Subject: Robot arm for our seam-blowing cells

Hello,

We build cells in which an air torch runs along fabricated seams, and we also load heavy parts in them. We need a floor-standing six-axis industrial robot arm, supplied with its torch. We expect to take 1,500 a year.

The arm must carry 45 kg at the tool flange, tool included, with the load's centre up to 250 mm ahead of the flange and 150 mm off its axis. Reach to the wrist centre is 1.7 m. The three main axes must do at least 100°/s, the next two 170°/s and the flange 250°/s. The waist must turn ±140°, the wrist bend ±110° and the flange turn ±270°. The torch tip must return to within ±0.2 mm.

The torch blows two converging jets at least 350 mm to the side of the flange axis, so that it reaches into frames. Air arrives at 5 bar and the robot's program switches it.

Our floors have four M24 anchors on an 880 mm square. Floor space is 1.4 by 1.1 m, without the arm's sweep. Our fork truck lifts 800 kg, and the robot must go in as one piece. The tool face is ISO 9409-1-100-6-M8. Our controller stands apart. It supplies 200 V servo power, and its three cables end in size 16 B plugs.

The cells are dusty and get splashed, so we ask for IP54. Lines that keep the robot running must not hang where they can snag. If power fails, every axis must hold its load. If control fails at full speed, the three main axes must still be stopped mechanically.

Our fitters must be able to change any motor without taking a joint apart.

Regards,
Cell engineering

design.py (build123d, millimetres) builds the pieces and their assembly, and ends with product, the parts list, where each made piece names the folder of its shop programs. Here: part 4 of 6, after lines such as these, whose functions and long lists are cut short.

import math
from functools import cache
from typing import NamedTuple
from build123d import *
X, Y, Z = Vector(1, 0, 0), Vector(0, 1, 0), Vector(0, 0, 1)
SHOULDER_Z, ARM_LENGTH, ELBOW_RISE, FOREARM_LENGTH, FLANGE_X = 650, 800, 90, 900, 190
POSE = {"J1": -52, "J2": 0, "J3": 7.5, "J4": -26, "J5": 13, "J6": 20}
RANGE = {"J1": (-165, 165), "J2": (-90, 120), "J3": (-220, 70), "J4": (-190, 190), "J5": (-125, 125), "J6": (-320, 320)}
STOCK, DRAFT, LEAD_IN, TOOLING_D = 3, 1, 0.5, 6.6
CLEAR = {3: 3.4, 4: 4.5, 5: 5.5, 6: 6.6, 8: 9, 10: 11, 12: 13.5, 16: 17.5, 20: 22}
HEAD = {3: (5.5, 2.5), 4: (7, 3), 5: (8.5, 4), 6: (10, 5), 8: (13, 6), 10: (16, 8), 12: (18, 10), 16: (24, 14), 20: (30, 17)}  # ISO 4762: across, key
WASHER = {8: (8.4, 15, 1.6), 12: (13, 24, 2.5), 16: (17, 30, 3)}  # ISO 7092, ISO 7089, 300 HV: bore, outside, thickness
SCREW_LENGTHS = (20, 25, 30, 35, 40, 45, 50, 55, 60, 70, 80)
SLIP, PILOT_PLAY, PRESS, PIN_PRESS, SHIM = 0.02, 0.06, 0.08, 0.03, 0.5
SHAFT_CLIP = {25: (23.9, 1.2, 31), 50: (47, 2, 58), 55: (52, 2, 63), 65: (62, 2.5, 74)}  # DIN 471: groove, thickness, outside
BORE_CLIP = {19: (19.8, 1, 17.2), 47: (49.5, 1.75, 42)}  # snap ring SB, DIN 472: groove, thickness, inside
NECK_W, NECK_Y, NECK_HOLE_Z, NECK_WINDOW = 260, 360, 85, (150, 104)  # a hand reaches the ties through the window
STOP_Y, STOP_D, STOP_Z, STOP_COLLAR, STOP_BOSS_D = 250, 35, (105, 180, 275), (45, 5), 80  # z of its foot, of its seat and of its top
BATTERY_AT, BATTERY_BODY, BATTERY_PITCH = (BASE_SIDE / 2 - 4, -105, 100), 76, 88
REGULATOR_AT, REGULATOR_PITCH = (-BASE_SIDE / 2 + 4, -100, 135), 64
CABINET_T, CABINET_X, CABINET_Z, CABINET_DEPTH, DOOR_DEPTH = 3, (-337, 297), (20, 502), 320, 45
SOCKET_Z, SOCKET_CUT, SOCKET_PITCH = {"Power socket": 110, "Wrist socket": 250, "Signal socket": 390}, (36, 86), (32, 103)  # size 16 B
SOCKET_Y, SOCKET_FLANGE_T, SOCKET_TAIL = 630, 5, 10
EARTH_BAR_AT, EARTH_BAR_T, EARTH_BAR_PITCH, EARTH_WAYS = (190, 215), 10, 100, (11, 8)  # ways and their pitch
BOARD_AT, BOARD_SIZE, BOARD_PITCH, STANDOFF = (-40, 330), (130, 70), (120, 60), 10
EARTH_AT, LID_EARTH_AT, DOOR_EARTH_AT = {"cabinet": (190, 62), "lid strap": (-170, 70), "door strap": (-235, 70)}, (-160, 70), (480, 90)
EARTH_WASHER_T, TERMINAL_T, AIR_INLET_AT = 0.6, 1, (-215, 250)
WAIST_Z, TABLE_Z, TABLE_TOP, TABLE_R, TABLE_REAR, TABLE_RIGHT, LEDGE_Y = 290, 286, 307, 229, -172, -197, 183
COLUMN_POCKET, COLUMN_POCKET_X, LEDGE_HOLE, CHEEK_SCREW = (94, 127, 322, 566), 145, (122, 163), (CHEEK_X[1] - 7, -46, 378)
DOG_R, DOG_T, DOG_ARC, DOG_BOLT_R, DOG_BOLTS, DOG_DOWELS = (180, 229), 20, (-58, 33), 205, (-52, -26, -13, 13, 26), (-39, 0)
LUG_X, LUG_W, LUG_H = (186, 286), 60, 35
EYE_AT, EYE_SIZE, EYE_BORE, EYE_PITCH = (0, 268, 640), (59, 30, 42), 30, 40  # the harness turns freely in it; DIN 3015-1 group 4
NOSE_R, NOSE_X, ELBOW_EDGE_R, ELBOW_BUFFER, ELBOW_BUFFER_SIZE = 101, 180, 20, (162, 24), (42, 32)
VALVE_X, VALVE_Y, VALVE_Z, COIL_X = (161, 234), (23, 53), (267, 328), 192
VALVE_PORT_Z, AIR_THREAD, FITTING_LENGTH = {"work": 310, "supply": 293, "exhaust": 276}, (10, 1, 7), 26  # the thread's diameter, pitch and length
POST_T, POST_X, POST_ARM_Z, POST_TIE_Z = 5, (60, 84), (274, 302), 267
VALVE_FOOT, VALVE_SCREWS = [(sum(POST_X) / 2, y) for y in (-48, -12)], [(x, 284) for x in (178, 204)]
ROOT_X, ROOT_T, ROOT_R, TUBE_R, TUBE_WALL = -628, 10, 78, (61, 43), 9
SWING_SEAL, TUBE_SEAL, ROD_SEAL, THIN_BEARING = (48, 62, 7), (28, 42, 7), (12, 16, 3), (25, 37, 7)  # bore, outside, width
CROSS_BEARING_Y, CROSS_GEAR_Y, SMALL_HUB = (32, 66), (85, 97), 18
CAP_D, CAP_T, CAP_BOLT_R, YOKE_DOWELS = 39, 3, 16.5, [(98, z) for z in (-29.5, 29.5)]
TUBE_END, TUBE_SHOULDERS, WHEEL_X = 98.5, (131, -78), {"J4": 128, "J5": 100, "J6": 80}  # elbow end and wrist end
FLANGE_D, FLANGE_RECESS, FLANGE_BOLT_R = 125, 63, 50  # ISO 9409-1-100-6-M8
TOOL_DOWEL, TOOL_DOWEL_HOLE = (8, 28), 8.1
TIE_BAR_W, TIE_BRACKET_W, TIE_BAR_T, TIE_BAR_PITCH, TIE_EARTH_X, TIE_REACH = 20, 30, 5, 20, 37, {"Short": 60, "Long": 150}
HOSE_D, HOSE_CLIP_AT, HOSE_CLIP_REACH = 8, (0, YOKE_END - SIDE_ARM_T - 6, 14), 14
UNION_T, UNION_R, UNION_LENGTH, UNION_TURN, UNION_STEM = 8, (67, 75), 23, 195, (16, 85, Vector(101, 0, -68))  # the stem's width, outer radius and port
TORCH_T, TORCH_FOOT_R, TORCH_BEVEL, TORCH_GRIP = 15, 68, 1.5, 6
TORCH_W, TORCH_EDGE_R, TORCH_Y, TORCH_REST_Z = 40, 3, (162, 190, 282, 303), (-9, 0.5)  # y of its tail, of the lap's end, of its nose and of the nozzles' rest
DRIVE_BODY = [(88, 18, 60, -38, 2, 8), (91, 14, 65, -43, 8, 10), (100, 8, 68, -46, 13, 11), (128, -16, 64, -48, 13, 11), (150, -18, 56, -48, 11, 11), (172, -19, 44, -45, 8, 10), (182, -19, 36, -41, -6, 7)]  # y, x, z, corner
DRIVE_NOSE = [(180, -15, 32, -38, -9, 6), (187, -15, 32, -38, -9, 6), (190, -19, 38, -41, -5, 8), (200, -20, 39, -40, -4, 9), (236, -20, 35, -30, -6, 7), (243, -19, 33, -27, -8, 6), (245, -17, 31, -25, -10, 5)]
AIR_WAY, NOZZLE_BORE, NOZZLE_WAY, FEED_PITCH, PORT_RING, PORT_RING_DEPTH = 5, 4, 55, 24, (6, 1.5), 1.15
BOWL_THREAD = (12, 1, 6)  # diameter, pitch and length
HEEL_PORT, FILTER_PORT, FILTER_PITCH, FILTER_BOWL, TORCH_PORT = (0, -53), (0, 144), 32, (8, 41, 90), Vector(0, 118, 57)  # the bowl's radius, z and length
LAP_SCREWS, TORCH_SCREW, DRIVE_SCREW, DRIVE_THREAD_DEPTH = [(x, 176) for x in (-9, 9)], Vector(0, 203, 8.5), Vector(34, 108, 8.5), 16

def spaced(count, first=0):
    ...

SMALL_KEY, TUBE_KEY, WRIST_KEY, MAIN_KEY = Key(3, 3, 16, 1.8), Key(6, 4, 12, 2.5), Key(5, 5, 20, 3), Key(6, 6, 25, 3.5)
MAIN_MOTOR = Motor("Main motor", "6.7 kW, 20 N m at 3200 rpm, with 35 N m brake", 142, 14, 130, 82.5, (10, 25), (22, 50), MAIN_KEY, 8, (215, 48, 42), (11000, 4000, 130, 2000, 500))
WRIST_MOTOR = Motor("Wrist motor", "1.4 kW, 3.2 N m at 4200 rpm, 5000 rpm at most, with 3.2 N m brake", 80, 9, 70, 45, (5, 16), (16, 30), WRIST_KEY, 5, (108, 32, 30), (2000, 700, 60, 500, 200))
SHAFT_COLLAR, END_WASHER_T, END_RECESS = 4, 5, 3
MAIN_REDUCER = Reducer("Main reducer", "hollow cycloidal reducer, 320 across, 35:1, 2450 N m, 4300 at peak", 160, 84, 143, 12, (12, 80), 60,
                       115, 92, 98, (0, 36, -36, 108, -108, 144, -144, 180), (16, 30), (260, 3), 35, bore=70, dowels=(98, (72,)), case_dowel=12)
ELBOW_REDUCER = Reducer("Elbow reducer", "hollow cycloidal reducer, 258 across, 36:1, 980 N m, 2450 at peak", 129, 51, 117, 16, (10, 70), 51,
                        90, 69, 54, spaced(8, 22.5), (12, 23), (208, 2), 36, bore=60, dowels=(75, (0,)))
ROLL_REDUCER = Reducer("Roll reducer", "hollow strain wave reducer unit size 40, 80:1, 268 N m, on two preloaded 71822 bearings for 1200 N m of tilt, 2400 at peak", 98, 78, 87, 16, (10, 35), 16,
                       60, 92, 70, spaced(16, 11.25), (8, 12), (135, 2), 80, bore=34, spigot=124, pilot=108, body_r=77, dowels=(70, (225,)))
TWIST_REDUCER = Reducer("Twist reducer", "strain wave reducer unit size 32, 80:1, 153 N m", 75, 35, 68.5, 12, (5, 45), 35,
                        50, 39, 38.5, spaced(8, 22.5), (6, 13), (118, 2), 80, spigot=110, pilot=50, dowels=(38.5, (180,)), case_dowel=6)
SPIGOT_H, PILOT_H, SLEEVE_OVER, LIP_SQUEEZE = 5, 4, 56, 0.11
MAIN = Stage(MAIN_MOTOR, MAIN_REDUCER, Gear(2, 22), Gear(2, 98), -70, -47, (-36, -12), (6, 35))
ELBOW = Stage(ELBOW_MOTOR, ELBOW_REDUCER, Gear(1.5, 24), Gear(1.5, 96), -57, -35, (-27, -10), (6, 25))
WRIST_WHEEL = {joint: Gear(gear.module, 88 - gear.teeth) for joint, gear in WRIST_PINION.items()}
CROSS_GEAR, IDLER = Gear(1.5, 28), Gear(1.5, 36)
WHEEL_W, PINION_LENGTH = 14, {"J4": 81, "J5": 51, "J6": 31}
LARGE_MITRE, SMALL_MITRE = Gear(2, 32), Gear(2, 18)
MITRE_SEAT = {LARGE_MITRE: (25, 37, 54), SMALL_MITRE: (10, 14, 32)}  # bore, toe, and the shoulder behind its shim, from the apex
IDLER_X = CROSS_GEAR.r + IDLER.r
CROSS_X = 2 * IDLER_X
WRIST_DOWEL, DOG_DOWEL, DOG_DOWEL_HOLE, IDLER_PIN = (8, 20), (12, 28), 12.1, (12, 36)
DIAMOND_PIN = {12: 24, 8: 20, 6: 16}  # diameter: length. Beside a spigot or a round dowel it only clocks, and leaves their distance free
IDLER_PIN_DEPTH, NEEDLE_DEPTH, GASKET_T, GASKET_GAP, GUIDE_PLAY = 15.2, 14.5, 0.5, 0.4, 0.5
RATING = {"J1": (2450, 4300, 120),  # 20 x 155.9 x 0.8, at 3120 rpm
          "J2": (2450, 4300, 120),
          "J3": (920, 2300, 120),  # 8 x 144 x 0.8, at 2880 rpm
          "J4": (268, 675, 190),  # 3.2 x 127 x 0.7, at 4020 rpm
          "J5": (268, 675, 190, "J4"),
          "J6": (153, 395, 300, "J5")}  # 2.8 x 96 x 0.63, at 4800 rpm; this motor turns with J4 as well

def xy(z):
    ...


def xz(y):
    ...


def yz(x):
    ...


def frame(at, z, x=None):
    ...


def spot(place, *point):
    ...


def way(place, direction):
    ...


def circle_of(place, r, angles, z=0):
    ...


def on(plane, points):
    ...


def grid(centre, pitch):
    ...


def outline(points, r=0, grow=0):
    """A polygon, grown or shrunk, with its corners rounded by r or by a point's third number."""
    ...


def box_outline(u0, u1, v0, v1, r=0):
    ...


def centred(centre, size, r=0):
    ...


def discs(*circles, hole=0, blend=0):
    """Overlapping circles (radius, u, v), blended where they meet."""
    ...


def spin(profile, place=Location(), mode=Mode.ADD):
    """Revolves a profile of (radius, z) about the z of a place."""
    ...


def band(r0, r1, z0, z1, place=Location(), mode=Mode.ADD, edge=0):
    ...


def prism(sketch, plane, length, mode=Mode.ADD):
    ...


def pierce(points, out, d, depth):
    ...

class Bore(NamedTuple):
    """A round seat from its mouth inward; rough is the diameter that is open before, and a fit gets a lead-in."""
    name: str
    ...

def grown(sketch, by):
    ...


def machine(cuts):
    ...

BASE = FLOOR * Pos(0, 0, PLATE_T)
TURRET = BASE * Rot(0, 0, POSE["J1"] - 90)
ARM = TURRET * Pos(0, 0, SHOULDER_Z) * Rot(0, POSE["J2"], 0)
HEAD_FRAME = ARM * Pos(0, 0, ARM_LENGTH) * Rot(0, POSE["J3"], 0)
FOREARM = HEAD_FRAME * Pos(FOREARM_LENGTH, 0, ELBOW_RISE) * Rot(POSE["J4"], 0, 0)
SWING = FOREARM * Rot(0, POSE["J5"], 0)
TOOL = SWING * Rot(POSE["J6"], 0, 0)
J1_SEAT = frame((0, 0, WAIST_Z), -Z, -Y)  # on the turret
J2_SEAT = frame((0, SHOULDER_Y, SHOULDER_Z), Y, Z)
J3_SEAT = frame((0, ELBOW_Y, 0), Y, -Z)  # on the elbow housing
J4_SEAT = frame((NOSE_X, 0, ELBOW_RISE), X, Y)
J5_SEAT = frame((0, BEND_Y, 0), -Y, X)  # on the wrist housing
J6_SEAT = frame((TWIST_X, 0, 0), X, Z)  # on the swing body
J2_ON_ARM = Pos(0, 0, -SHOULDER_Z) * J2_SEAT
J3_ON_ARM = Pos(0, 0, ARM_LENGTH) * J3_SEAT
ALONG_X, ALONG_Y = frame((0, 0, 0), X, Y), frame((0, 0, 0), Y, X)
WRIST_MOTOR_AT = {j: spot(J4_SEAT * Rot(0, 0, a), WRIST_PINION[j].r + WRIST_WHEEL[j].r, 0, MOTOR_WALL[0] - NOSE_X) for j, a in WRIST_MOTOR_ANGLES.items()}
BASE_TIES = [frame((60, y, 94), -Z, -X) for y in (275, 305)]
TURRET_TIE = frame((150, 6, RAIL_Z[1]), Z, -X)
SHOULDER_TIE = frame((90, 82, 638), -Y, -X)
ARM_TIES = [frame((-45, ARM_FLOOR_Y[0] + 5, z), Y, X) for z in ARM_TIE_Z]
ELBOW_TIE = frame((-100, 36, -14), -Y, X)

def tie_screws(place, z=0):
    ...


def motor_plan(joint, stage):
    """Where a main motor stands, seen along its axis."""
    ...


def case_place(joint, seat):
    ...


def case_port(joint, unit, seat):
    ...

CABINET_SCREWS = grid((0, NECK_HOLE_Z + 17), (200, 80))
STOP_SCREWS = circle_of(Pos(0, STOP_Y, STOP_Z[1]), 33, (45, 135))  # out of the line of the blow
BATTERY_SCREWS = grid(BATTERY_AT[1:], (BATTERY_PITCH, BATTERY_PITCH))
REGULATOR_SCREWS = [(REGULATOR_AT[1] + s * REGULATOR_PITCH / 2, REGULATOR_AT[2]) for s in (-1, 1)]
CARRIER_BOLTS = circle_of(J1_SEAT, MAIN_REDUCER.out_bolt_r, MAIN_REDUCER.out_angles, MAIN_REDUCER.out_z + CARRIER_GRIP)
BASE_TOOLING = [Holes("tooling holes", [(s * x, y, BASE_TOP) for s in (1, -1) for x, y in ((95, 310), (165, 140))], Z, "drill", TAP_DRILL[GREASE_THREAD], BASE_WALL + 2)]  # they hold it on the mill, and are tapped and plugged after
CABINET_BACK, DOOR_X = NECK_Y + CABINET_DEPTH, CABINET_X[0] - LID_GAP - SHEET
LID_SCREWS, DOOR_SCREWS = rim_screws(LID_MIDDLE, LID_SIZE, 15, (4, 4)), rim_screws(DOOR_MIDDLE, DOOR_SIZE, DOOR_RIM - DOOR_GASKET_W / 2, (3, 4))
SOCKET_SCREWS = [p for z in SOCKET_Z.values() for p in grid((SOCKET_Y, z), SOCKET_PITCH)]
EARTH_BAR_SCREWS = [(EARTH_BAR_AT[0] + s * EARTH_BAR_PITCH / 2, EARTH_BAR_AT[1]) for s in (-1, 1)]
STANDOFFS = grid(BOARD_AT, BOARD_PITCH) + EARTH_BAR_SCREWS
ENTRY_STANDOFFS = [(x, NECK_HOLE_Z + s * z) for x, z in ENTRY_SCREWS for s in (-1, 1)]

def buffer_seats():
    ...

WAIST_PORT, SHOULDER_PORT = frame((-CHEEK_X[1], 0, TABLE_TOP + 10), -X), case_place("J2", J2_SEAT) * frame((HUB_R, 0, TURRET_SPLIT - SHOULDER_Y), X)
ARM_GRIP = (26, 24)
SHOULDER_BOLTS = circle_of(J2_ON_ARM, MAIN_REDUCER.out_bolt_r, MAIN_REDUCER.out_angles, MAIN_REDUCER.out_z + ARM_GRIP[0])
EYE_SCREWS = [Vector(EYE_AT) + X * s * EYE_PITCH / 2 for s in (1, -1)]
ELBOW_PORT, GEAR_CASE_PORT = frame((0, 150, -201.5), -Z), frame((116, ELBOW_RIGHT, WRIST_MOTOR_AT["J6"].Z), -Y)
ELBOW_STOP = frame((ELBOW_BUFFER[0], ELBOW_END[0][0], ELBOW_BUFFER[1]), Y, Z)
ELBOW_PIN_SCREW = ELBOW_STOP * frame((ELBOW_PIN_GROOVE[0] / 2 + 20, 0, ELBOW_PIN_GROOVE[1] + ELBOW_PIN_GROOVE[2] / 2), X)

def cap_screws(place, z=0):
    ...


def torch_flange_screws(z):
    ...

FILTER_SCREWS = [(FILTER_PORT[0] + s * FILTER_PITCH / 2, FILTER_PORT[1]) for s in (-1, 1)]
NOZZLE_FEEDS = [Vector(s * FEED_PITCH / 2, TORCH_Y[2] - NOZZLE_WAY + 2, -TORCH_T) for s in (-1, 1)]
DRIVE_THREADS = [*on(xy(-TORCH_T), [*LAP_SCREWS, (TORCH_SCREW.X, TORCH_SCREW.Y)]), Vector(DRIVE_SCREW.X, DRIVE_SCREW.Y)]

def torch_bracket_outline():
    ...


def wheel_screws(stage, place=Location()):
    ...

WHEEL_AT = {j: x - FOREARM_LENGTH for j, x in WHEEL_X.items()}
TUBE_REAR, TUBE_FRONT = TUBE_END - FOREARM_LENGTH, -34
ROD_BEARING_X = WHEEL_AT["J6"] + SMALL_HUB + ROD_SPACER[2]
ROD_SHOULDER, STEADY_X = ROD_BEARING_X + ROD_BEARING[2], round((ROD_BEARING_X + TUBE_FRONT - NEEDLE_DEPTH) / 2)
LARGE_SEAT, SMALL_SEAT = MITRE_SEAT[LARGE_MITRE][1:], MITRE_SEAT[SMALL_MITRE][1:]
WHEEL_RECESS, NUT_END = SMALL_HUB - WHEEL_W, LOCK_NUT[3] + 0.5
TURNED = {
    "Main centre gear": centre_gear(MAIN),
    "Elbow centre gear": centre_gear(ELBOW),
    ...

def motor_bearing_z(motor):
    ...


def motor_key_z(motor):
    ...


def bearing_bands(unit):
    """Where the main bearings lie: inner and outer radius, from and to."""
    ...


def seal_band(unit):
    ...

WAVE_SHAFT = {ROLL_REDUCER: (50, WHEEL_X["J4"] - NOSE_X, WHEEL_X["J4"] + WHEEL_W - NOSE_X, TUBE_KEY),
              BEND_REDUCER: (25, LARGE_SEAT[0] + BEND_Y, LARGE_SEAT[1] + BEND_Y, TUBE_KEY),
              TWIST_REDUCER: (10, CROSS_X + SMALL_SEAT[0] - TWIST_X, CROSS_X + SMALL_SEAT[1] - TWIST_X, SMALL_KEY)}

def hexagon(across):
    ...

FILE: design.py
@cache
def make_panel_socket():
    """A bulkhead housing of size 16 B with its gasket, its two locking levers and its insert: z is out of the wall."""
    with BuildPart() as p:
        prism(centred((0, 0), (45, 116), 4), Plane.XY, SOCKET_FLANGE_T)
        prism(centred((0, 0), (43, 93), 4), Plane.XY, 29)
        prism(centred((0, 0), (36, 86), 2), xy(12), 17, Mode.SUBTRACT)
        prism(centred((0, 0), (34, 83.5), 2), xy(-SOCKET_TAIL), SOCKET_TAIL + 26)
        for s in (1, -1):
            prism(box_outline(-25, 25, s * 16, s * 66, 3) - box_outline(-23, 23, 0, s * 60), xy(16), 10)
            band(0, 4, 20, 27, frame((0, s * 22, 21), X))
            band(0, 4, 20, 27, frame((0, s * 22, 21), -X))
        pierce(on(Plane.XY, grid((0, 0), SOCKET_PITCH)), -Z, CLEAR[4], SOCKET_FLANGE_T)
    return p.part


@cache
def make_earth_bar():
    ways, pitch = EARTH_WAYS
    with BuildPart() as p:
        prism(centred((0, 0), (EARTH_BAR_PITCH + 10, 12)), Plane.XY, EARTH_BAR_T)
        with BuildSketch(xy(EARTH_BAR_T)), GridLocations(pitch, 0, ways, 1):
            Circle(3)
        extrude(amount=3)
        pierce([((k - (ways - 1) / 2) * pitch, -6, EARTH_BAR_T / 2) for k in range(ways)], -Y, 5, 12)
        pierce([(s * EARTH_BAR_PITCH / 2, 0, 0) for s in (1, -1)], -Z, CLEAR[3], EARTH_BAR_T)
    return p.part


@cache
def make_harness_eye():
    r, half = EYE_BORE / 2, EYE_SIZE[1] / 2
    with BuildPart() as p:  # its two halves as one
        prism(centred((0, 0), EYE_SIZE[:2], 4), Plane.XY, EYE_SIZE[2])
        spin([(0, -half), (r + 3, -half), (r, 5 - half, 8), (r, half - 5, 8), (r + 3, half), (0, half)], Pos(0, 0, EYE_SIZE[2] / 2) * ALONG_Y, Mode.SUBTRACT)
        pierce([(s * EYE_PITCH / 2, 0, 0) for s in (1, -1)], -Z, CLEAR[6], EYE_SIZE[2])
    return p.part


@cache
def make_bulkhead(d, bore):
    """A round socket or an air union that a nut holds in a panel."""
    with BuildPart() as p:
        band(0, d / 2, -14, 16, edge=LEAD_IN)
        prism(hexagon(d + 4), Plane.XY, 5)
        pierce([(0, 0, 16)], Z, bore, 30 if bore < 8 else 10)
    return p.part


@cache
def make_hose_clip():
    r = HOSE_D / 2 + 2
    with BuildPart() as p:
        prism(box_outline(-7, HOSE_CLIP_REACH, -6, 6), Plane.XY, 1.5)
        prism(discs((r, HOSE_CLIP_REACH, r + 0.5), hole=HOSE_D / 2), xz(6), 12)
        pierce([(0, 0, 0)], -Z, CLEAR[6], 2)
    return p.part


@cache
def make_tool_plug():
    with BuildPart() as p:
        spin([(0, -9), (7.5, -9), (7.5, 0), (15, 0), (15, 24, 2), (12, 27), (12, 42), (6, 58), (0, 58)])
    return p.part


@cache
def make_regulator():
    """Filter regulator with gauge on its bracket: z is away from the wall, y up."""
    upright = frame((0, 0, 46), Y, X)
    with BuildPart() as p:
        prism(centred((0, 0), (84, 28), 4), xy(2), 2)
        for s in (1, -1):
            band(0, 7, 0, 2, Pos(s * REGULATOR_PITCH / 2, 0, 0))
        prism(box_outline(-18, 18, -12, 12), xy(4), 6)
        prism(box_outline(-22, 22, -88, 84, 3), xy(8), 12)
        prism(box_outline(-26, 26, 38, 84, 4), xy(20), 52)
        spin([(0, -80), (5, -80), (5, -66), (20, -62, 8), (20, 38), (0, 38)], upright)
        spin([(0, 84), (17, 84), (17, 96), (14, 98), (14, 122, 3), (0, 122)], upright)
        spin([(0, 70), (6, 70), (6, 92), (22, 92), (22, 116, 2), (0, 116)], Pos(0, 58, 0))
        for s in (1, -1):
            band(2, 8, 24, 44, frame((0, 61, 46), X * s))
        pierce([(s * REGULATOR_PITCH / 2, 0, 4) for s in (1, -1)], Z, CLEAR[6], 4)
    return p.part


VALVE_PORTS = {port: Vector(VALVE_X[0], sum(VALVE_Y) / 2, z) for port, z in VALVE_PORT_Z.items()}
VALVE_TOP, PILOT_CORNER = VALVE_Z[1] - 9, (216, 295)
COIL_LEAD = Vector(COIL_X - 8, VALVE_Y[0] - 8, POST_ARM_Z[1] + 9)


def valve_outline():
    """The spool's body, and the pilot that runs on under the coil."""
    (x, z), x0, z0 = PILOT_CORNER, VALVE_X[0], VALVE_Z[0]
    return outline([(x0, z0, 2), (x, z0), (x, z), (COIL_X, z), (COIL_X, VALVE_TOP), (x0, VALVE_TOP, 2)])


@cache
def make_valve():
    override = (sum((COIL_X, PILOT_CORNER[0])) / 2, sum((VALVE_Z[0], PILOT_CORNER[1])) / 2)
    with BuildPart() as p:
        prism(valve_outline(), xz(VALVE_Y[1]), VALVE_Y[1] - VALVE_Y[0])
        prism(centred(override, (20, 22), 2) - centred(override, (14, 16), 1), xz(VALVE_Y[1] + 3), 3)  # the hand override in its guard
        prism(discs((4, *override)), xz(VALVE_Y[1] + 2), 2)
        prism(box_outline(VALVE_X[0] + 12, COIL_X - 2, PILOT_CORNER[1] + 8, VALVE_TOP - 3, 2), xz(VALVE_Y[1] + 3), 3)
        pierce(VALVE_PORTS.values(), -X, AIR_THREAD[0], AIR_THREAD[2] + 2)
        pierce(on(xz(VALVE_Y[0]), VALVE_SCREWS), -Y, 6, 14)
    return p.part


@cache
def make_valve_coil():
    (y0, y1), (z0, z1), end = VALVE_Y, VALVE_Z, VALVE_X[1]
    with BuildPart() as p:
        prism(box_outline(y0, y1, z0 + 2, z1, 3), yz(COIL_X), end - COIL_X)
        fillet(p.edges().group_by(Axis.X)[-1], 2)
        prism(valve_outline(), xz(y1), y1 - y0, Mode.SUBTRACT)
        prism(box_outline(y0, y1, z0, z1) - box_outline(y0 + 1.5, y1 - 1.5, z0 + 3.5, z1 - 1.5, 2), yz(end - 12), 2, Mode.SUBTRACT)  # the end cap's seam
        prism(box_outline(y0 + 9, y1 - 9, z0 + 22, z1 - 6, 2), yz(end - 2), 2, Mode.SUBTRACT)
        band(0, 6, 0, 4, frame((end, (y0 + y1) / 2, z0 + 12), X), edge=1)
        prism(box_outline(COIL_X + 1, end - 14, COIL_LEAD.Z - 7, COIL_LEAD.Z + 7, 2), xz(y0), 15)  # the terminal box and its gland
        band(0, 5, COIL_LEAD.X - COIL_X - 2, 0, frame(COIL_LEAD, -X), edge=1)
    return p.part


@cache
def make_push_in_fitting(hose):
    d, _, length = AIR_THREAD
    with BuildPart() as p:
        spin([(0, -length), (d / 2, -length), (d / 2, 0), (hose / 2 + 2.5, 0), (hose / 2 + 2.5, FITTING_LENGTH - 5), (hose / 2 + 1, FITTING_LENGTH - 5), (hose / 2 + 1, FITTING_LENGTH - 2),
              (hose / 2 + 3, FITTING_LENGTH - 2), (hose / 2 + 3, FITTING_LENGTH), (0, FITTING_LENGTH)])
        prism(hexagon(14), Plane.XY, 10)
        Hole(hose / 2 - 1)
    return p.part


@cache
def make_silencer():
    d, _, length = AIR_THREAD
    with BuildPart() as p:
        spin([(0, -length), (d / 2, -length), (d / 2, 0), (6.5, 0), (6.5, 34, 2), (0, 34)])
        for z in range(8, 30, 5):
            band(5.5, 7, z, z + 2, mode=Mode.SUBTRACT)
    return p.part


def air_ports(points, out):
    """Ports in the mounting face of a unit, each with the seat of its O-ring."""
    pierce(points, out, PORT_RING[0] + 2 * PORT_RING[1] + 0.2, PORT_RING_DEPTH)
    pierce(points, out, AIR_WAY, 6)


@cache
def make_union_rotor():
    """It caps the tool flange, and repeats its face for the tool: ISO 9409-1-100-6-M8."""
    r, back = UNION_R[0], 2 - UNION_LENGTH
    with BuildPart() as p:
        band(15, r, back, 0, edge=LEAD_IN)
        band(15, (FLANGE_RECESS - PILOT_PLAY) / 2, -1, PILOT_H, edge=LEAD_IN)
        band(r - 1, r + 2, -6, -3)
        machine([Bore("flange seat", Z * back, -Z, FLANGE_D + PILOT_PLAY, -back - UNION_T, fit=True)])
        pierce(torch_flange_screws(0), Z, CLEAR[8], UNION_T)
        pierce([Y * FLANGE_BOLT_R], Z, TOOL_DOWEL_HOLE, UNION_T)
        air_ports([HEEL_PORT], Z)
    return p.part


@cache
def make_union_stator():
    """The ring round the rotor. Its fork straddles a screw of the twist reducer, and its stem takes the air in behind the torch's sweep"""
    (r0, r1), (width, top, port) = UNION_R, UNION_STEM
    with BuildPart() as p:
        band(r0 + 0.05, r1, -UNION_LENGTH, -1, edge=1)
        band(r0, r0 + 2.05, -6.05, -2.95, mode=Mode.SUBTRACT)
        prism(outline([(r1 - 3, -2), (top, -2, 4), (top, port.Z - 9, 2), (r1 + 1.5, port.Z - 9), (r1 + 1.5, -UNION_LENGTH - 6), (r0 - 2, -UNION_LENGTH - 6), (r0 - 2, -UNION_LENGTH), (r1 - 3, -UNION_LENGTH)]), xz(width / 2), width)
        prism(centred((TWIST_REDUCER.bolt_r, 0), (HEAD[5][0] + 2, HEAD[5][0] + PILOT_PLAY)), xy(-UNION_LENGTH - 6), 5, Mode.SUBTRACT)
        band(3, 7, top - port.X, 0, frame(port, X))
    return p.part


ELBOW_MOUTH = Pos(0, 0, 11) * Rot(-45, 0, 0) * Pos(0, 0, 17)


@cache
def make_hose_elbow():
    with BuildPart() as p:
        band(0, 4, -6, 11)
        prism(hexagon(14), Plane.XY, 5)
        with Locations((0, 0, 11)):
            Sphere(7.5)
        band(0, 6.5, -17, 0, ELBOW_MOUTH, edge=LEAD_IN)
        pierce([Z * -6], -Z, AIR_WAY, 19)
        pierce([ELBOW_MOUTH.position], way(ELBOW_MOUTH, Z), AIR_WAY + 1, 18)
    return p.part


BOWL_SEAT = Vector(FILTER_PORT[0], FILTER_PORT[1] - 10, FILTER_BOWL[1])


@cache
def make_filter_head():
    (x, y), (r, z, _) = FILTER_PORT, FILTER_BOWL
    with BuildPart() as p:
        prism(centred(FILTER_PORT, (FILTER_PITCH + 11, 20), 4), xy(TORCH_T), 4)
        band(0, 7, TORCH_T, z, Pos(x, y, 0))
        prism(box_outline(y - 10, y + 10, z - r - 1, z + r + 1, 4), yz(x - 10), 20)
        prism(outline([(y - 10, z), (y + 2, z), (y + 2, TORCH_PORT.Z + 7, 9), (y - 10, TORCH_PORT.Z + 7)]), yz(x - 7), 14)
        band(3, 6.5, TORCH_PORT.Y - y + 10, 0, frame(TORCH_PORT, -Y))
        pierce(on(xy(TORCH_T), FILTER_SCREWS), -Z, CLEAR[4], 4)
        pierce([BOWL_SEAT], -Y, BOWL_THREAD[0], BOWL_THREAD[2] + 2)
        air_ports([(x, y, TORCH_T)], -Z)
    return p.part


@cache
def make_filter_bowl():
    (r, z, length), (d, _, neck) = FILTER_BOWL, BOWL_THREAD
    with BuildPart() as p:
        spin([(0, -neck), (d / 2, -neck), (d / 2, 0), (r, 0), (r, length - 22), (r - 1.5, length - 22), (r - 1.5, length - 16), (r, length - 16), (r, length - 4, 3), (3, length - 4), (3, length), (0, length)],
             frame(BOWL_SEAT, -Y))
    return p.part


@cache
def make_torch_drive():
    """The metering block: it lies behind the bracket and the torch, laps their edge, and shares the air between the nozzles."""
    with BuildPart() as p:
        for rows in (DRIVE_BODY, DRIVE_NOSE):
            loft([xz(y) * box_outline(*section) for y, *section in rows], ruled=True)
        prism(grown(torch_bracket_outline(), 0.5), Plane.XY, TORCH_T, Mode.SUBTRACT)
        prism(box_outline(-TORCH_W, TORCH_W / 2 + 0.5, TORCH_Y[0] - 0.5, TORCH_Y[3]), xy(-TORCH_T), 2 * TORCH_T, Mode.SUBTRACT)
        pierce(DRIVE_THREADS, Z, 6, DRIVE_THREAD_DEPTH)
        air_ports([(*FILTER_PORT, 0), *NOZZLE_FEEDS], Z)
    return p.part


# ---- The copies, in the order of assembly
PLACES, BODIES, JOINS, JOINTS, COUPLES, DRIVES, MOTORS, EARTHS, SCREWS, STEPS = {}, {"base": []}, [], [], [], [], {}, {}, set(), [[]]


def copy(piece, body, place):
    PLACES.setdefault(piece, []).append(place)
    name = f"{piece}-{len(PLACES[piece])}"
    BODIES.setdefault(body, []).append(name)
    return name


def put(names, *moves):
    """One step; the moves lead from the place outward."""
    step = {"put": list(names)}
    if len(moves) == 1:
        step.update({"from": list(moves[0].normalized()), "travel": round(moves[0].length)})
    elif moves:
        step["path"] = [list(m) for m in moves]
    STEPS[-1].append(step)


def fit(piece, body, place, *moves, join=()):
    name = copy(piece, body, place)
    put([name], *moves)
    if join:
        JOINS.append([name, *join])
    return name


def screw_in(body, link, points, out, d, length, travel=0, washers=False):
    """Screws of class 12.9, set with thread locker. Hard washers keep the pressure on aluminium under 280 MPa."""
    SCREWS.add((d, length))
    move = way(link, out) * max(length + d + 4, travel)
    if washers:
        put([copy(f"Washer M{d}", body, link * frame(p, out)) for p in points], move)
        points = lifted(points, out * WASHER[d][2])
    put([copy(f"Screw M{d}x{length}", body, link * frame(p, out)) for p in points], move)


def dowels_in(piece, size, host, body, link, points, out):
    """Dowels pressed half way into the host."""
    for p in lifted(points, out * -size[1] / 2):
        fit(piece, body, link * frame(p, out), way(link, out) * size[1], join=(host, "press"))


def diamond_pin_in(d, host, body, link, at, out, relieved):
    """Its round half is pressed into the host, so that the head is relieved toward the spigot or the round dowel."""
    fit(f"Diamond pin {d}", body, link * frame(at - out * DIAMOND_PIN[d] / 2, out, relieved), way(link, out) * DIAMOND_PIN[d], join=(host, "press"))


def output_pin_in(joint, unit, host, body):
    """The spigot centres a link on its reducer's output; the pin that clocks it is pressed into the link, where an anvil reaches."""
    at = circle_of(Location(), *unit.dowels, unit.out_z)[0]
    diamond_pin_in(unit.dowel, host, body, OUTPUT[joint], at, -Z, (at.X, at.Y))


def lifted(points, by):
    return [Vector(p) + by for p in points]


def begin():
    STEPS.append([])


def finish(name, *moves):
    """Ends the group that begin() opened, and puts it in."""
    steps = STEPS.pop()
    STEPS[0].append({"group": name, "steps": steps})
    put(["@" + name], *moves)


def hinge(name, parent, child, place, **more):
    JOINTS.append({"name": name, "type": "hinge", "on": parent, "moves": child, "at": list(place.position), "axis": list(way(place, Z)), **more})


def follow(body, parent, place, drive, ratio, between, **more):
    hinge(body, parent, body, place)
    COUPLES.append({"follows": body, "drive": drive, "ratio": ratio, "between": between, **more})


def meshed(place, gear, mate_place, mate, contact):
    """The place turned about its z until the gear's gap meets its mate's tooth at the contact point."""
    def phase(at, g):
        p = spot(at.inverse(), contact)
        return math.atan2(p.Y, p.X) * g.teeth / (2 * math.pi), way(at, Z).cross(contact - at.position)

    (own, runs), (other, mate_runs) = phase(place, gear), phase(mate_place, mate)
    return place * Rot(0, 0, (own - 0.5 - math.copysign(1, runs.dot(mate_runs)) * other) % 1 * 360 / gear.teeth)


def key_name(key):
    return f"Key {key.w}x{key.h}x{key.length}"


def key_in(key, shaft, body, place, d, z):
    fit(key_name(key), body, place * Pos(d / 2 - key.seat, 0, z), way(place, X) * 8, join=(shaft, "press"))  # tight in the P9 seats of shaft and hub, drawn at the nominal size


def clip_on(d, body, place, face, toward, *more):
    fit(f"Shaft circlip {d}", body, place * Pos(0, 0, face if toward > 0 else face - SHAFT_CLIP[d][1]), way(place, Z) * toward * 6, *more)


def nut_on(body, place, face, toward, *more):
    """A lock nut that clamps a hub of the J6 train against its shoulder; it is set with thread locker."""
    fit("Lock nut", body, place * frame(Z * face, Z * toward), way(place, Z) * toward * 8, *more)


def shim_on(gear, body, place):
    """The shim behind a mitre gear; its thickness is chosen to set the backlash."""
    bore, _, shoulder = MITRE_SEAT[gear]
    fit(f"Mitre shim {bore}", body, place * Pos(0, 0, shoulder - SHIM), way(place, Z) * -30)


def reducer_unit(joint, unit, seat, parent, child, turns, input_place=None):
    """The parts of a reducer, its axis and the hinge of its input. turns: 1 if the axis points as the seat's z, -1 if against it."""
    outer, inner = (child, parent) if joint in ("J1", "J3") else (parent, child)
    output, driver = ("output", "wave generator") if unit.spigot else ("carrier", "input sleeve")
    parts = [copy(f"{unit.name} case", outer, case_place(joint, seat)), copy(f"{unit.name} {output}", inner, OUTPUT[joint]), copy(f"{unit.name} {driver}", f"{joint} input", input_place or seat),
             copy(f"{unit.name} seal", outer, seat * Pos(0, 0, seal_band(unit)[2])), *[copy(f"{unit.name} bearing", outer, seat * Pos(0, 0, b[2])) for b in bearing_bands(unit)]]
    put(parts)
    diamond_pin_in(unit.case_dowel, parts[0], outer, case_place(joint, seat), unit.case_dowel_at, -Z, Y)
    hinge(joint, parent, child, seat if turns > 0 else seat * Rot(180, 0, 0), range=[limit - POSE[joint] for limit in RANGE[joint]])
    follow(f"{joint} input", outer, seat, joint, -unit.ratio * turns * (1 if outer == parent else -1), [parts[2], parts[1]], unit=True)
    return parts


def case_oring(unit, body, seat):
    fit("O-ring {}x{}".format(*unit.oring), body, seat * Pos(0, 0, 0.385 * unit.oring[1]), way(seat, -Z) * 120)

def motor_in(joint, motor, body, place, pinion_name, mate, wheel, *moves):
    """Keys the pinion to the motor and bolts this on. mate, wheel: place and teeth of the wheel that it drives."""
    spec, out, rotor_body = TURNED[pinion_name], way(place, Z), f"{joint} rotor"
    toward = mate.position - place.position
    shaft = meshed(place, spec.teeth[0], mate, wheel, place.position + (toward - out * toward.dot(out)).normalized() * spec.teeth[0].r)
    shares = {"J5": ["J5 rotor by J4", body], "J6": ["J6 rotor by J4", "J6 rotor by J5"]}.get(joint, [body, body])
    begin()
    parts = [copy(f"{motor.name} stator", body, place), copy(f"{motor.name} rotor", rotor_body, shaft), copy(f"{motor.name} brake", body, place), copy(f"{motor.name} encoder", body, place),
             *[copy(f"{motor.name} bearing", b, place * Pos(0, 0, z)) for b, z in zip(shares, motor_bearing_z(motor))]]
    put(parts)
    fit(f"O-ring {motor.pilot}x1.5", body, place * Pos(0, 0, -0.575), out * 70)
    key_in(motor.key, parts[1], rotor_body, shaft, motor.shaft[0], motor_key_z(motor))
    name = fit(pinion_name, rotor_body, shaft, out * 60)
    if joint == "J4":
        bearing_in("Bearing 6805", (body, rotor_body), place * Pos(0, 0, spec.end - THIN_BEARING[2]), out * 12, None, name)
    face = spec.inside[0][1]
    fit(f"End washer M{motor.end_thread}", rotor_body, shaft * Pos(0, 0, face), out * 10)
    head = face + END_WASHER_T
    screw_in(rotor_body, shaft, [(0, 0, head)], Z, motor.end_thread, next(n for n in SCREW_LENGTHS if n >= head - motor.shaft[1] + 1.5 * motor.end_thread))
    finish(f"{joint} motor", *moves)
    screw_in(body, place, circle_of(Location(), motor.bolt_r, spaced(4, 45), -motor.flange), -Z, *motor.screw, moves[-1].length)
    MOTORS[joint] = (motor, place, (parts[0 if motor is MAIN_MOTOR else 3], parts[3]))
    DRIVES.append({"joint": joint, "by": parts[:2], **dict(zip(("rated", "peak", "speed", "with"), RATING[joint])), "brake": True})
    return name


def main_reducer_in(joint, stage, size, seat, parent, child, turns):
    unit, out, housing, carried = stage.reducer, way(seat, Z), *((parent, child) if joint == "J2" else (child, parent))
    begin()
    parts = reducer_unit(joint, unit, seat, parent, child, turns)
    fit(f"{size} cable pipe", carried, seat, out * 175, join=(parts[1], "press"))
    gear = fit(f"{size} centre gear", f"{joint} input", seat, out * -70)
    screw_in(f"{joint} input", seat, wheel_screws(stage), -Z, *stage.wheel_screw)
    case_oring(unit, housing, seat)
    finish(f"{joint} reducer", out * 130)
    screw_in(housing, case_place(joint, seat), circle_of(Location(), unit.bolt_r, unit.angles, unit.seat), Z, *unit.screw)
    fit(f"Pipe seal {unit.bore}", housing, seat * Pos(0, 0, stage.motor_z + 8) * Rot(180, 0, 0), out * -20, join=(BODIES[housing][0], "press"))
    fit(f"{size} cable guide", carried, seat, out * (stage.motor_z - unit.out_z - 15))
    clip_on(unit.bore - 5, carried, seat, unit.out_z + GUIDE_PLAY, 1, out * 20)
    return gear


def grease(body, link, inlet, outlet):
    """Nipple and plug lie at the two ends of a room, so that new grease drives the old through its gears and bearings."""
    for piece, port in (("Grease nipple", link * inlet), ("Screw plug", link * outlet)):
        fit(piece, body, port, way(port, Z) * 12)


def main_motor_in(joint, stage, size, seat, body, gear, *moves):
    place = seat * Pos(0, 0, stage.motor_z) * motor_plan(joint, stage)
    name = motor_in(joint, stage.motor, body, place, f"{size} pinion", seat, stage.wheel, *moves)
    follow(f"{joint} rotor", body, place, f"{joint} input", -stage.wheel.teeth / stage.pinion.teeth, [name, gear])


def earth_point(name, body, host, place, t):
    """A stud pressed through a sheet from the place; the ring terminal lies between its toothed washer and its nut."""
    out = way(place, Z)
    stud = fit("Earth stud", body, place, out * -20, join=(host, "press"))
    fit("Earth washer", body, place * Pos(0, 0, t), out * 20)
    fit("Earth nut", body, place * Pos(0, 0, t + EARTH_WASHER_T + TERMINAL_T), out * 20)  # it comes off again for the terminal when the harness is laid
    EARTHS[name] = stud, place * Pos(0, 0, t + EARTH_WASHER_T)


def tie_bar_on(piece, body, link, place, earthed=False):
    out = way(link * place, Z) * 60
    if earthed:
        begin()
        earth_point(body, body, fit(piece, body, link * place), link * place * Pos(TIE_EARTH_X, 0, 0), TIE_BAR_T)
        finish(f"{body} earth bar", out)
    else:
        fit(piece, body, link * place, out)
    screw_in(body, link, tie_screws(place, TIE_BAR_T), way(place, Z), 6, 16)


def bearing_in(name, bodies, place, move, *seats):
    rings = ("outer ring", "balls", "inner ring") if len(bodies) == 3 else ("outer ring", "inner ring")
    parts = [copy(f"{name} {ring}", body, place) for ring, body in zip(rings, bodies)]
    put(parts, move)
    JOINS.extend([part, seat, "press"] for part, seat in zip(parts, seats) if seat)


def needles_in(seat, bodies, place, move, name="Needle bearing"):
    parts = [copy(f"{name} {part}", body, place) for part, body in zip(("cup", "rollers"), bodies)]
    put(parts, move)
    JOINS.append([parts[0], seat, "press"])


def cross_shaft_in(body, housing, balls, bore, place, *inward):
    """A cross shaft with the mitre gear on its inner end. The cap preloads its two bearings, face to face, by 0.01 through a chosen shim."""
    out = way(place, Z)
    begin()
    shaft = fit("Cross shaft", body, place)
    bearing_in("Cross bearing", (housing, balls, body), place * Pos(0, 0, CROSS_BEARING_Y[1]), out * -70)
    fit("Cross spacer", body, place, out * -60)
    bearing_in("Cross bearing", (housing, balls, body), place * frame(Z * (CROSS_BEARING_Y[0] + 8), -Z), out * -35)
    shim_on(SMALL_MITRE, body, place)
    for key, z in TURNED["Cross shaft"].keyseats:
        key_in(key, shaft, body, place, 10, z)
    finish(body, out * 100)
    fit("Preload shim", housing, bore * Pos(0, 0, CROSS_BEARING_Y[1] + 8), out * 35)
    fit("Bearing cap", housing, bore, out * 35)
    screw_in(housing, bore, cap_screws(Location(), CAP_T), Z, 3, 10)
    mitre = fit("Small mitre gear", body, place, out * -24, *inward)
    nut_on(body, place, SMALL_SEAT[0], -1, *inward)
    return mitre


def cross_gear_on(body, place):
    gear = fit("Cross gear", body, place, way(place, Z) * 25)
    nut_on(body, place, CROSS_GEAR_Y[1], 1)
    return gear


def lying_on(plane, out, t):
    return plane.offset(0 if plane.z_dir.dot(out) > 0 else -t).location


def cover_on(piece, body, link, plane, out, t, points, d, length):
    """A flat cover on the plane, with its screws."""
    fit(piece, body, link * lying_on(plane, out, t), way(link, out) * 60)
    screw_in(body, link, lifted(on(plane, points), out * t), out, d, length)


OUTPUT = {"J1": BASE * J1_SEAT, "J2": ARM * J2_ON_ARM, "J3": ARM * J3_ON_ARM, "J4": FOREARM * Pos(NOSE_X - FOREARM_LENGTH, 0, 0) * ALONG_X, "J5": SWING * J5_SEAT, "J6": TOOL * J6_SEAT}
ASIDE, REAR, LEFT, AHEAD, ACROSS, OUTWARD = way(BASE, X), way(BASE, Y), way(TURRET, Y), way(FOREARM, X), way(SWING, Y), way(SWING, X)
OUT_OF_CABINET = REAR * (CABINET_DEPTH + 10)

# The wrist's shafts, each turned so that its teeth mesh with those of the one before
TUBE = ROD = FOREARM * ALONG_X
TUBE_MITRE = TUBE * Rot(180, 0, 0)
BEND_MITRE = meshed(FOREARM * frame((0, 0, 0), -Y, X), LARGE_MITRE, TUBE_MITRE, LARGE_MITRE, spot(FOREARM, -LARGE_MITRE.r, -LARGE_MITRE.r, 0))
REAR_CROSS = meshed(FOREARM * ALONG_Y, SMALL_MITRE, TUBE_MITRE, SMALL_MITRE, spot(FOREARM, -SMALL_MITRE.r, SMALL_MITRE.r, 0))
IDLER_AT = meshed(SWING * Pos(IDLER_X, 0, 0) * ALONG_Y, IDLER, REAR_CROSS, CROSS_GEAR, spot(SWING, CROSS_GEAR.r, 0, 0))
FRONT_CROSS = meshed(SWING * Pos(CROSS_X, 0, 0) * ALONG_Y, CROSS_GEAR, IDLER_AT, IDLER, spot(SWING, CROSS_X - CROSS_GEAR.r, 0, 0))
TWIST_MITRE = meshed(SWING * Pos(CROSS_X, 0, 0) * ALONG_X, SMALL_MITRE, FRONT_CROSS, SMALL_MITRE, spot(SWING, CROSS_X + SMALL_MITRE.r, SMALL_MITRE.r, 0))


def pressed_in(piece, host, points, out, *moves):
    """Self-clinching fasteners in a sheet of the cabinet."""
    names = [copy(piece, "base", BASE * frame(p, out)) for p in points]
    put(names, *moves)
    JOINS.extend([name, host, "press"] for name in names)


def assemble_base():
    output_pin_in("J1", MAIN_REDUCER, fit("Base", "base", BASE), "base")
    for place in BASE_TIES:
        tie_bar_on("Tie bar", "base", BASE, place, place is BASE_TIES[1])
    put([copy("Screw plug", "base", BASE * Pos(p)) for p in BASE_TOOLING[0].points], Z * 12)
    fit("Stop pin", "base", BASE * Pos(0, STOP_Y, 0), Z * 70)
    put([copy("End washer M8", "base", BASE * Pos(p)) for p in STOP_SCREWS], Z * 100)
    screw_in("base", BASE, lifted(STOP_SCREWS, Z * END_WASHER_T), Z, 8, 20)
    fit("Battery box", "base", BASE * frame(BATTERY_AT, X, Y), ASIDE * 60)
    screw_in("base", BASE, on(yz(BATTERY_AT[0] + 4), BATTERY_SCREWS), X, 4, 12)
    fit("Filter regulator", "base", BASE * frame(REGULATOR_AT, -X, -Y), ASIDE * -20)
    screw_in("base", BASE, on(yz(REGULATOR_AT[0] - 4), REGULATOR_SCREWS), -X, 6, 16)
    begin()
    cabinet, inside = fit("Cabinet", "base", BASE), NECK_Y + CABINET_T
    pressed_in("Clinch nut M4", cabinet, on(yz(CABINET_X[1] - CABINET_T), SOCKET_SCREWS), -X, ASIDE * -10, OUT_OF_CABINET)
    pressed_in("Clinch nut M5", cabinet, on(yz(CABINET_X[0] + CABINET_T), DOOR_SCREWS), X, ASIDE * 10, OUT_OF_CABINET)
    pressed_in("Standoff", cabinet, on(xz(NECK_Y), STANDOFFS), Y, REAR * -20)
    pressed_in("Entry standoff", cabinet, on(xz(NECK_Y), ENTRY_STANDOFFS), Y, REAR * -20)
    ends = [fit("Cabinet end", "base", BASE * Pos(0, 0, z), OUT_OF_CABINET, join=(cabinet, "weld")) for z in (CABINET_Z[0], CABINET_Z[1] - CABINET_T)]
    begin()
    rim = fit("Cabinet frame", "base", BASE * xz(CABINET_BACK).location)
    pressed_in("Clinch nut M5", rim, on(xz(CABINET_BACK - CABINET_T), LID_SCREWS), -Y, REAR * -10)
    finish("cabinet frame", REAR * 30)
    JOINS.extend([rim, wall, "weld"] for wall in (cabinet, *ends))  # all seams are welded tight
    for name, p in zip(EARTH_AT, on(xz(NECK_Y), EARTH_AT.values())):
        earth_point(name, "base", cabinet, BASE * frame(p, Y, -X), CABINET_T)
    fit("Battery board", "base", BASE * frame(on(xz(NECK_Y + STANDOFF), [BOARD_AT])[0], Y, -X), OUT_OF_CABINET)
    screw_in("base", BASE, on(xz(NECK_Y + STANDOFF + 1.6), grid(BOARD_AT, BOARD_PITCH)), Y, 3, 10)
    fit("Earth bar", "base", EARTH_BAR, OUT_OF_CABINET)
    screw_in("base", BASE, on(xz(NECK_Y + STANDOFF + EARTH_BAR_T), EARTH_BAR_SCREWS), Y, 3, 16)
    for piece, z in SOCKET_Z.items():
        fit(piece, "base", BASE * frame((CABINET_X[1], SOCKET_Y, z), X, Y), ASIDE * 30)
    screw_in("base", BASE, on(yz(CABINET_X[1] + SOCKET_FLANGE_T), SOCKET_SCREWS), X, 4, 12)
    fit("Air union", "base", BASE * frame(on(xz(NECK_Y), [AIR_INLET_AT])[0], -Y), REAR * -20)
    fit("Air union nut", "base", BASE * frame(on(xz(inside), [AIR_INLET_AT])[0], Y), REAR * 20)
    finish("cabinet", REAR * 60)
    screw_in("base", BASE, on(xz(inside), CABINET_SCREWS), Y, 8, 20)


def assemble_turret():
    begin()
    turret = fit("Turret", "turret", TURRET)
    waist = main_reducer_in("J1", MAIN, "Main", TURRET * J1_SEAT, "base", "turret", -1)
    grease("turret", TURRET, case_port("J1", MAIN_REDUCER, J1_SEAT), WAIST_PORT)
    under = TABLE_Z - DOG_T
    dowels_in("Dog ring dowel", DOG_DOWEL, turret, "turret", TURRET, circle_of(Pos(0, 0, TABLE_Z), DOG_BOLT_R, DOG_DOWELS), -Z)
    begin()
    ring = fit("Dog ring", "turret", TURRET * Pos(0, 0, under))
    lug = fit("Stop lug", "turret", TURRET * Pos(0, 0, under), Z * -80, join=(ring, "weld"))  # a 6 fillet all round: 130 MPa while the stop pin bends
    for s in (1, -1):
        fit("Lug pad", "turret", TURRET * frame((STOP_Y, s * LUG_W / 2, under - LUG_H / 2), Y * s, X), LEFT * s * 20, join=(lug, "glue"))
    finish("dog ring", Z * -100)
    screw_in("turret", TURRET, circle_of(Pos(0, 0, under), DOG_BOLT_R, DOG_BOLTS), -Z, 10, 35)
    screw_in("turret", TURRET, [CHEEK_SCREW], X, 8, 20)
    finish("turret", Z * 100)
    screw_in("base", BASE, CARRIER_BOLTS, -Z, 16, 60)
    shoulder = main_reducer_in("J2", MAIN, "Main", TURRET * J2_SEAT, "turret", "lower arm", 1)
    grease("turret", TURRET, case_port("J2", MAIN_REDUCER, J2_SEAT), SHOULDER_PORT)
    for seat in buffer_seats():
        fit("Shoulder buffer", "turret", TURRET * seat, way(TURRET * seat, Z) * 20)
    tie_bar_on("Turret tie bracket", "turret", TURRET, TURRET_TIE)
    tie_bar_on("Shoulder tie bracket", "turret", TURRET, SHOULDER_TIE)
    main_motor_in("J1", MAIN, "Main", TURRET * J1_SEAT, "turret", waist, Z * 78, LEFT * -180, Z * 500)  # this way stays free with the J2 motor in place
    main_motor_in("J2", MAIN, "Main", TURRET * J2_SEAT, "turret", shoulder, LEFT * -400)


def assemble_arm():
    begin()
    arm = fit("Lower arm", "lower arm", ARM)
    for joint, unit in (("J2", MAIN_REDUCER), ("J3", ELBOW_REDUCER)):
        output_pin_in(joint, unit, arm, "lower arm")
    finish("lower arm", LEFT * 100)
    screw_in("lower arm", ARM, SHOULDER_BOLTS, Y, 16, 55, washers=True)
    for place in ARM_TIES:
        tie_bar_on("Tie bar", "lower arm", ARM, place, place is ARM_TIES[0])
    fit("Harness eye", "lower arm", ARM * frame(EYE_AT, Y, X), LEFT * 70)
    screw_in("lower arm", ARM, lifted(EYE_SCREWS, Y * EYE_SIZE[2]), Y, 6, 55)
    begin()
    fit("Elbow housing", "elbow", HEAD_FRAME)
    gear = main_reducer_in("J3", ELBOW, "Elbow", HEAD_FRAME * J3_SEAT, "lower arm", "elbow", 1)
    grease("elbow", HEAD_FRAME, ELBOW_PORT, case_port("J3", ELBOW_REDUCER, J3_SEAT))
    pin = fit("Elbow stop pin", "elbow", HEAD_FRAME * ELBOW_STOP, LEFT * 80)
    fit("Set screw", "elbow", HEAD_FRAME * ELBOW_PIN_SCREW, way(HEAD_FRAME, Z) * 30)
    fit("Elbow buffer", "elbow", HEAD_FRAME * ELBOW_STOP, LEFT * 80, join=(pin, "press"))
    finish("elbow", LEFT * -100)
    screw_in("lower arm", OUTPUT["J3"], circle_of(Location(), ELBOW_REDUCER.out_bolt_r, ELBOW_REDUCER.out_angles, ELBOW_REDUCER.out_z + ARM_GRIP[1]), Z, 12, 45, 70, washers=True)
    main_motor_in("J3", ELBOW, "Elbow", HEAD_FRAME * J3_SEAT, "elbow", gear, LEFT * -330)
    tie_bar_on("Elbow tie bracket", "elbow", HEAD_FRAME, ELBOW_TIE)


def assemble_shafts():
    """The drive tube in its bearing sleeve, and the rod inside it. Lip seals on both keep the forearm dry; the rod's bearings are greased for life."""
    begin()
    # The rod runs at 4000 rpm; the bearing in the tubes' coupling halves its span, so that it whirls only at 10000. Each press fit holds 190 N m, against 12 at the peak.
    coupling, needles = fit("Tube coupling", "drive tube", TUBE), ("drive tube", "drive rod by J5")
    needles_in(coupling, needles, TUBE * Pos(0, 0, STEADY_X), AHEAD * 60, "Steady bearing")
    rear_tube, tube = (fit(piece, "drive tube", TUBE, AHEAD * s * 40, join=(coupling, "press")) for piece, s in (("Rear drive tube", -1), ("Drive tube", 1)))
    needles_in(tube, needles, TUBE * Pos(0, 0, TUBE_FRONT - NEEDLE_DEPTH), AHEAD * 20)
    fit("Rod seal", "drive tube", TUBE * Pos(0, 0, TUBE_FRONT - ROD_SEAL[2] - 1), AHEAD * 20, join=(tube, "press"))
    fit("Rod seal", "drive tube", TUBE * Pos(0, 0, ROD_SHOULDER + 1), AHEAD * -20, join=(rear_tube, "press"))
    # This ball bearing locates the rod both ways and takes the thrust of its mitre gear, 46 N rated and 120 at the peak; the needle bearings float.
    bearing_in("Bearing 6800", (*needles, "drive rod"), TUBE * Pos(0, 0, ROD_BEARING_X), AHEAD * -20)
    fit("Bore circlip 19", "drive tube", TUBE * Pos(0, 0, ROD_BEARING_X - BORE_CLIP[19][1]), AHEAD * -20)
    begin()
    sleeve = fit("Bearing sleeve", "forearm", TUBE)
    fit("Tube seal", "forearm", TUBE * frame(Z * (TUBE_SHOULDERS[1] - 2), -Z), AHEAD * 50, join=(sleeve, "press"))
    finish("bearing sleeve", AHEAD * 130)
    for z in (0, 12):
        bearing_in("Bearing 6005", ("forearm", "drive tube"), TUBE * Pos(0, 0, TUBE_SHOULDERS[1] + z), AHEAD * 50)
    fit("Bore circlip 47", "forearm", TUBE * Pos(0, 0, -LARGE_SEAT[1]), AHEAD * 30)
    shim_on(LARGE_MITRE, "drive tube", TUBE_MITRE)
    key_in(TUBE_KEY, tube, "drive tube", TUBE, 25, TURNED["Drive tube"].keyseats[0][1])
    fit("Large mitre gear", "drive tube", TUBE_MITRE, AHEAD * 30)
    clip_on(25, "drive tube", TUBE, -LARGE_SEAT[0], 1, AHEAD * 15)
    rod = fit("Drive rod", "drive rod", ROD, AHEAD * 820)
    shim_on(SMALL_MITRE, "drive rod", TUBE_MITRE)
    key_in(SMALL_KEY, rod, "drive rod", ROD, 10, TURNED["Drive rod"].keyseats[1][1])
    fit("Small mitre gear", "drive rod", TUBE_MITRE, AHEAD * 30)
    nut_on("drive rod", ROD, -SMALL_SEAT[0], 1)
    finish("shafts", AHEAD * 700)
    return rear_tube, rod


def assemble_forearm():
    seat = HEAD_FRAME * J4_SEAT
    wheels = {joint: TUBE * Pos(0, 0, x) for joint, x in WHEEL_AT.items()}
    begin()
    parts = reducer_unit("J4", ROLL_REDUCER, seat, "elbow", "forearm", 1, input_place=OUTPUT["J4"])
    case_oring(ROLL_REDUCER, "elbow", seat)
    key_in(TUBE_KEY, parts[2], "J4 input", wheels["J4"], 50, WHEEL_W / 2)
    fit("J4 wheel", "J4 input", wheels["J4"], AHEAD * -30)
    clip_on(50, "J4 input", wheels["J4"], 0, -1)
    fit("Tube seal", "forearm", OUTPUT["J4"] * Pos(0, 0, ROLL_REDUCER.out_z + PILOT_H - TUBE_SEAL[2]), AHEAD * 20, join=(parts[1], "press"))
    begin()
    output_pin_in("J4", ROLL_REDUCER, fit("Forearm", "forearm", FOREARM), "forearm")
    finish("forearm tube", AHEAD * 20)
    screw_in("forearm", TUBE, circle_of(Location(), ROLL_REDUCER.out_bolt_r, ROLL_REDUCER.out_angles, ROOT_X + ROOT_T), Z, 8, 20, washers=True)
    tube, rod = assemble_shafts()
    bearing_in("Bearing 6805", ("J4 input", "drive tube"), TUBE * Pos(0, 0, TUBE_SHOULDERS[0] - FOREARM_LENGTH - 7), AHEAD * -60)
    fit("Shim ring", "drive tube", wheels["J5"] * Pos(0, 0, TURNED["J5 wheel"].end), AHEAD * -55)
    key_in(TUBE_KEY, tube, "drive tube", TUBE, 25, TURNED["Rear drive tube"].keyseats[0][1])
    fit("J5 wheel", "drive tube", wheels["J5"], AHEAD * -50)
    clip_on(25, "drive tube", wheels["J5"], WHEEL_RECESS, -1, AHEAD * -25)
    fit("Rod spacer", "drive rod", wheels["J6"] * Pos(0, 0, SMALL_HUB), AHEAD * -30)
    key_in(SMALL_KEY, rod, "drive rod", ROD, 10, TURNED["Drive rod"].keyseats[0][1])
    fit("J6 wheel", "drive rod", wheels["J6"], AHEAD * -25)
    nut_on("drive rod", wheels["J6"], 0, -1)
    finish("forearm", AHEAD * 130)
    screw_in("elbow", seat, circle_of(Location(), ROLL_REDUCER.bolt_r, ROLL_REDUCER.angles, ROLL_REDUCER.seat), Z, *ROLL_REDUCER.screw)
    grease("elbow", HEAD_FRAME, case_port("J4", ROLL_REDUCER, J4_SEAT), GEAR_CASE_PORT)
    for joint in WRIST_MOTOR_AT:
        motor_in(joint, WRIST_MOTOR, "elbow", HEAD_FRAME * frame(WRIST_MOTOR_AT[joint], X, Y), f"{joint} pinion", wheels[joint], WRIST_WHEEL[joint], AHEAD * -350)


def wrist_reducer_in(joint, unit, link, seat, parent, child, turns, piece, mitre):
    """A wrist reducer with the mitre gear on its input."""
    (d, z0, z1, key), seat, body = WAVE_SHAFT[unit], link * seat, f"{joint} input"
    shaft, out = mitre * Pos(0, 0, (seat.position - mitre.position).length), way(seat, Z)
    begin()
    parts = reducer_unit(joint, unit, seat, parent, child, turns, input_place=shaft)
    case_oring(unit, parent, seat)
    shim_on(SMALL_MITRE if key is SMALL_KEY else LARGE_MITRE, body, mitre)
    key_in(key, parts[2], body, shaft, d, (z0 + z1) / 2)
    name = fit(piece, body, mitre, out * -30)
    if key is SMALL_KEY:
        nut_on(body, shaft, z0, -1)
    else:
        clip_on(d, body, shaft, z0, -1, out * -15)
    finish(f"{joint} reducer", out * 60)
    screw_in(parent, seat, circle_of(Location(), unit.bolt_r, unit.angles, unit.seat), Z, *unit.screw)
    return name
